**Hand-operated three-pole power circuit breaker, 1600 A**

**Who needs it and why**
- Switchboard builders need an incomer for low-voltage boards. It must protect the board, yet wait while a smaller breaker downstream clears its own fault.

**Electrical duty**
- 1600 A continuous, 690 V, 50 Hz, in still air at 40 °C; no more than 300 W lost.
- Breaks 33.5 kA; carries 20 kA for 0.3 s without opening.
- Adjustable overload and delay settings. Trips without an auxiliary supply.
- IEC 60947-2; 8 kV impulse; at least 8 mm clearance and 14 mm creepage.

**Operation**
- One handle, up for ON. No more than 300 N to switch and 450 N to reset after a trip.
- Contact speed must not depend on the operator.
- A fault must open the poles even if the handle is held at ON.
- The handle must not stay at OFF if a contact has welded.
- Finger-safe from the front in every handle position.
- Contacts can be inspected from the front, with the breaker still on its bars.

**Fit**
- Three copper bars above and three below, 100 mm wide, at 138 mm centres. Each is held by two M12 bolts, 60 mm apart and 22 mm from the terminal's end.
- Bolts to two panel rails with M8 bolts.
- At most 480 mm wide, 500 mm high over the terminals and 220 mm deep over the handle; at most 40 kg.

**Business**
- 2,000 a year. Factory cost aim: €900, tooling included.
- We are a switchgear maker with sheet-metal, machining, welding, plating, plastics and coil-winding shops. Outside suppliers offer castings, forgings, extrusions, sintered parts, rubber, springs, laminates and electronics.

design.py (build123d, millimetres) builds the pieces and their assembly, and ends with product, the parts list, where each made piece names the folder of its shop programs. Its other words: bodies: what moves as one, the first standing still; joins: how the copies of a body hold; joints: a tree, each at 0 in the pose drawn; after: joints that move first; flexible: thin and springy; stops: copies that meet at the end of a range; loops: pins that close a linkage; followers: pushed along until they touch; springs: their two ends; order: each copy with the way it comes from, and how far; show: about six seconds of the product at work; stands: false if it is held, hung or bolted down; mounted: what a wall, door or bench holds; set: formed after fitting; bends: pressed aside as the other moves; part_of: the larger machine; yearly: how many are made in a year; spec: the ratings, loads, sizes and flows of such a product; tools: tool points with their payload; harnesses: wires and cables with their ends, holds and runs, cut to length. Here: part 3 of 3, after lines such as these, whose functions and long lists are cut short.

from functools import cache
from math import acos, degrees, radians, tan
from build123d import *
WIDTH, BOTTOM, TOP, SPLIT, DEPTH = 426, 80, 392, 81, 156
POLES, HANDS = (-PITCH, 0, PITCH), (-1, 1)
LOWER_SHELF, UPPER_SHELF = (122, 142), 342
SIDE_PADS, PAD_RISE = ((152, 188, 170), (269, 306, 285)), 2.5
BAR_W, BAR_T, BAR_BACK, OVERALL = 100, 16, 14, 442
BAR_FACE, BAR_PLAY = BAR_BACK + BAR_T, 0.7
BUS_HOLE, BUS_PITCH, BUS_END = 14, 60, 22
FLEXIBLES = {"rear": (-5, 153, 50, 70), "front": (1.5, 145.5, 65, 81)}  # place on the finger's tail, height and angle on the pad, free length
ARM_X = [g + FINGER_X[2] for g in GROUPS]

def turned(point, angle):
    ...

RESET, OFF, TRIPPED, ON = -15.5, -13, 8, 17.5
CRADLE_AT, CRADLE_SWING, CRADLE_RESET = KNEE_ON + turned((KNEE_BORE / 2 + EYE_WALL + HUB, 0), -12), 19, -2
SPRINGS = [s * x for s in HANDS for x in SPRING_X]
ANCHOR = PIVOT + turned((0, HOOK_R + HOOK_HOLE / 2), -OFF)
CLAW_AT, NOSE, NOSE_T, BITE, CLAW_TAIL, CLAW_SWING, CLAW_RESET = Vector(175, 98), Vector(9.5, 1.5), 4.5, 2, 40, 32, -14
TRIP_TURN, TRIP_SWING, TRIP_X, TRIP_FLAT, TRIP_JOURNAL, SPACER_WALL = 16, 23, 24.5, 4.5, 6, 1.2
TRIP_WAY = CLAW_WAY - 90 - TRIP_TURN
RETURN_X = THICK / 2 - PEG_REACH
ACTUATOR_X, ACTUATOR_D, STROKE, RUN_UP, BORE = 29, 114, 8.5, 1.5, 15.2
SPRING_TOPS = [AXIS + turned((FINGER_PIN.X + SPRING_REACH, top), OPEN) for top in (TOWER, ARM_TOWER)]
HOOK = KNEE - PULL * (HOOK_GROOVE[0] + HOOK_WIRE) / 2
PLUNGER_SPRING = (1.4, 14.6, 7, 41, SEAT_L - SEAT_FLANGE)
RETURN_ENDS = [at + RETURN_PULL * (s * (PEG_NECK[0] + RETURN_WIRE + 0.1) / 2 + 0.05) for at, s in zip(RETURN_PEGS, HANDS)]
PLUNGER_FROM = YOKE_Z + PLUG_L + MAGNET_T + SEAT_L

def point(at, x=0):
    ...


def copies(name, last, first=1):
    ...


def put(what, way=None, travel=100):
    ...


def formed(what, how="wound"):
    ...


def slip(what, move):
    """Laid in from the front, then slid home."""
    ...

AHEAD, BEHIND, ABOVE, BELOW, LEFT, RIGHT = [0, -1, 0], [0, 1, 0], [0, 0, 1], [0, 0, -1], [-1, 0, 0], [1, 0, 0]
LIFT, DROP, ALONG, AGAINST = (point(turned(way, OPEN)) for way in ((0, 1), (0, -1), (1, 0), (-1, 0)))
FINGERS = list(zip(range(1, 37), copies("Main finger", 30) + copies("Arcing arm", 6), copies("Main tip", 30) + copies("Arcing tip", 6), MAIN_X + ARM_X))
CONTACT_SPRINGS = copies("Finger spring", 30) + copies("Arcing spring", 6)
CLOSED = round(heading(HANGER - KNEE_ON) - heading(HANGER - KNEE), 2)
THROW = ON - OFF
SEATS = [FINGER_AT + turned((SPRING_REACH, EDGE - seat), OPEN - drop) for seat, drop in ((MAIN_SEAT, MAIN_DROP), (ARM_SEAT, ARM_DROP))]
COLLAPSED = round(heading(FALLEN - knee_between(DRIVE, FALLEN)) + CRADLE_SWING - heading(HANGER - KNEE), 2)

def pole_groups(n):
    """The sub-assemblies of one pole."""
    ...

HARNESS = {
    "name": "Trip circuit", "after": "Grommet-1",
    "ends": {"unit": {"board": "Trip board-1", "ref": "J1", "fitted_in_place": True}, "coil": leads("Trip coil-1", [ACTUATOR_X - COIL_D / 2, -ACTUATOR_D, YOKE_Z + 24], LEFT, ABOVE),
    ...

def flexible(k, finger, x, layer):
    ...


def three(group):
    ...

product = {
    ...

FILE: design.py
    "stops": [{"joint": joint, "at": at, "between": two} for joint, at, *two in (
        ("handle", THROW, "Reset pin-1", "Right frame-1"), ("handle", RESET - OFF, "Reset pin-1", "Right frame-1"),
        ("toggle", 0, "Carrier-2", "Opening buffer-2"), ("toggle", CLOSED, "Lower link-1", "Cradle-1"), ("cradle", CRADLE_SWING, "Cradle-1", "Tie rod-2"),
        ("claw", CLAW_SWING, "Claw-1", "Bumper-1"), ("latch", 0, "Trip lever-1", "Yoke-1"), ("latch", TRIP_SWING, "Trip lever-1", "Yoke-1"),
        ("plunger", 0, "Plunger-1", "Pole seat-1"), ("plunger", STROKE, "Buffer-1", "Yoke-1"))],
    "bends": [["Reset blade-1", "Plunger-1"]],
    "springs": [
        *[{"copy": f"Main spring-{k}", "from": ["toggle", point(HOOK, x)], "to": ["handle", point(ANCHOR, x)]} for k, x in enumerate(SPRINGS, 1)],
        *[{"copy": CONTACT_SPRINGS[k - 1], "from": ["crossbar", point(SPRING_TOPS[x in ARM_X], x)], "to": [f"finger {k}", point(SEATS[x in ARM_X], x)]} for k, _, _, x in FINGERS],
        {"copy": "Return spring-1", "from": ["claw", point(RETURN_ENDS[0], RETURN_X)], "to": ["latch", point(RETURN_ENDS[1], RETURN_X)]},
        {"copy": "Plunger spring-1", "from": ["case", [ACTUATOR_X, -ACTUATOR_D, PLUNGER_FROM - PLUNGER_SPRING[4]]], "to": ["plunger", [ACTUATOR_X, -ACTUATOR_D, PLUNGER_FROM]]},
    ],
    "harnesses": [HARNESS, *[flexible(k, finger, x, layer) for k, finger, _, x in FINGERS for layer in FLEXIBLES]],
    "order": [
        *[group for n in (1, 2, 3) for group in pole_groups(n)],
        *[{"group": f"{hand.lower()} side", "steps": [put(f"{hand} frame-1"), put(f"Pivot stud-{k}", way)]} for k, hand, way in ((1, "Left", LEFT), (2, "Right", RIGHT))],
        {"group": "claw", "steps": [put("Claw-1"), put("Spring peg-1", LEFT)]},
        {"group": "latch", "steps": [put("Trip shaft-1"), put("Spring peg-2", point(turned((0, 1), TRIP_WAY))), put("Trip lever-1", RIGHT), put("Trip sleeve-1", RIGHT)]},
        {"group": "mechanism", "steps": [
            put("Crossbar core-1"), put("Crank-1", LEFT, 200), put("Crank-2", RIGHT, 200), *[formed(half, "poured") for half in copies("Crossbar", 2)],
            put("Lower link-1", AHEAD), put("Crank pin-1", RIGHT), put("Crank shield-1", LEFT, 200), put("Crank shield-2", RIGHT, 200),
            *[put(pole, DROP) for pole in three("pole")], put("Reset blade-1", AGAINST, 10),
            put(copies("Carrier washer", 12, 7), ALONG, 10), put(copies("Carrier screw", 6), ALONG, 50), put(copies("Carrier washer", 6), AGAINST, 10), put(copies("Carrier nut", 6), AGAINST, 10),
            put("Knee pin-1", RIGHT), put("Upper link-1", LEFT), put("Cradle-1", AHEAD), put("Hanger pin-1", RIGHT), put("Upper link-2", RIGHT),
            put("Tie rod-1", RIGHT, 70), put("Kicker-1", LEFT, 60), put("Kicker-2", RIGHT, 60), put("Tie rod-2", RIGHT, 70), put("Sleeve-1", LEFT, 60), put("Sleeve-2", RIGHT, 60),
            slip("@left side", [-5, 0, 0]), *[put(name, RIGHT, 120) for name in ("Tie rod-3", "Claw sleeve-1", "@claw", "Claw sleeve-2")], slip("@latch", [5, 0, 0]),
            slip("@right side", [5, 0, 0]), put("Return spring-1", LEFT, 10), put("Lever-1", point(turned((0, 1), -OFF))),
            put("Reset pin-1", RIGHT, 140), put(copies("Clip", 2), BELOW, 20), put(copies("Main spring", 4), AHEAD), put("Handle-1", point(turned((0, 1), -OFF)))]},
        {"group": "coil", "steps": [put("Bobbin-1"), formed("Trip coil-1")]},
        {"group": "actuator", "steps": [
            put("Yoke-1"), put("@coil", AHEAD), *[put(f"{name}-1", BELOW) for name in ("Buffer", "Plunger", "Plunger spring", "Pole seat", "Magnet", "Plug")],
            put("Bridge-1", BEHIND), put(copies("Yoke screw", 2), BEHIND), put("Bumper-1", AHEAD)]},
        {"group": "panel", "steps": [put("Trip panel-1"), put("Trip board-1", BEHIND), put(copies("Board screw", 4), BEHIND)]},
        {"group": "cover", "steps": [put("Cover-1"), put(copies("Opening buffer", 4), BEHIND)]},
        put("Base-1"), put(copies("Small insert", 13) + copies("Large insert", 4), AHEAD),
        *[slip(line, [0, 0, UPPER_SHELF - OVERALL - 2]) for line in three("line")],
        *[put(transformer, BEHIND) for transformer in three("transformer")], put(copies("Lower terminal", 3), BELOW, 140),
        put(copies("Conical washer", 12), AHEAD), put(copies("Terminal bolt", 12), AHEAD), put("@mechanism", AHEAD),
        slip("@actuator", [0, 0, -22]), put(copies("Lock washer", 8), AHEAD), put(copies("Frame screw", 8), AHEAD),
        put(copies("Conical washer", 18, 13), BEHIND), put(copies("Pad bolt", 6), BEHIND), put("Rear sheet-1", BEHIND), put(copies("Sheet screw", 10), BEHIND),
        *[put(chute, AHEAD) for chute in three("chute")], put("Trip case-1", AHEAD), put(copies("Unit screw", 2), AHEAD), put("Grommet-1", ABOVE, 10),
        put("@panel", AHEAD), put("Trip guard-1", AHEAD), put(copies("Unit screw", 4, 3), AHEAD),
        put("@cover", AHEAD, 130), put(copies("Cover washer", 4) + copies("Lock washer", 13, 9), AHEAD), put(copies("Cover screw", 4) + copies("Long screw", 5), AHEAD), put(["Rating label-1", "Type label-1"], AHEAD),
    ],
    "show": [{"move": dict(zip(("handle", "cradle", "claw", "toggle", "plunger"), pose)), "seconds": seconds} for *pose, seconds in (
        (THROW, 0, 0, 0, 0, 1), (THROW, 0, 0, CLOSED, 0, 0.3),  # ON: the springs pass centre and the contacts snap shut
        (0, 0, 0, CLOSED, 0, 1), (0, 0, 0, 0, 0, 0.3),  # OFF
        (THROW, 0, 0, 0, 0, 1), (THROW, 0, 0, CLOSED, 0, 0.3),
        (THROW, 0, 0, CLOSED, STROKE, 0.6), (THROW, 1.5, 18, CLOSED - 2, STROKE, 0.15),  # a fault: the half-shaft frees the claw
        (THROW, 4, CLAW_SWING, CLOSED - 7, STROKE, 0.15),  # the claw lets the cradle go, and the kickers fold the toggle
        (THROW, CRADLE_SWING, CLAW_SWING, COLLAPSED, 0, 0.4), (TRIPPED - OFF, CRADLE_SWING, CLAW_SWING, COLLAPSED, 0, 0.8))],
    # Pins, journals, kickers and latch faces are assembled with molybdenum disulphide grease
    "stands": False,
    "mounted": ["Base-1"],  # on two rails, which leave the bolt heads behind the terminals clear of earthed metal
    "part_of": "low-voltage switchboard",
    "spec": {
        "mates": [[f"{name} terminal-{n}", "bar end 100", [x, -BAR_FACE, z], AHEAD] for name, z in (("Upper", OVERALL - BUS_END), ("Lower", BUS_END)) for n, x in enumerate(POLES, 1)],
        "swap": {"pull": AHEAD, "grip": "Base-1", "release": "four M8 panel bolts and the M12 bolts of the bars", "live": False, "tools": True},
        "volts": 690, "amps": 1600, "hz": 50, "watts_lost": 250, "cooling": "natural air",
        "ka": 33.5, "bil_kv": 8,
        "ip": "IP20",  # from the front; the terminals are bare, IP00
        "grams": 34000, "size": [WIDTH + 2 * PAD_RISE, 191, OVERALL],
    },
}
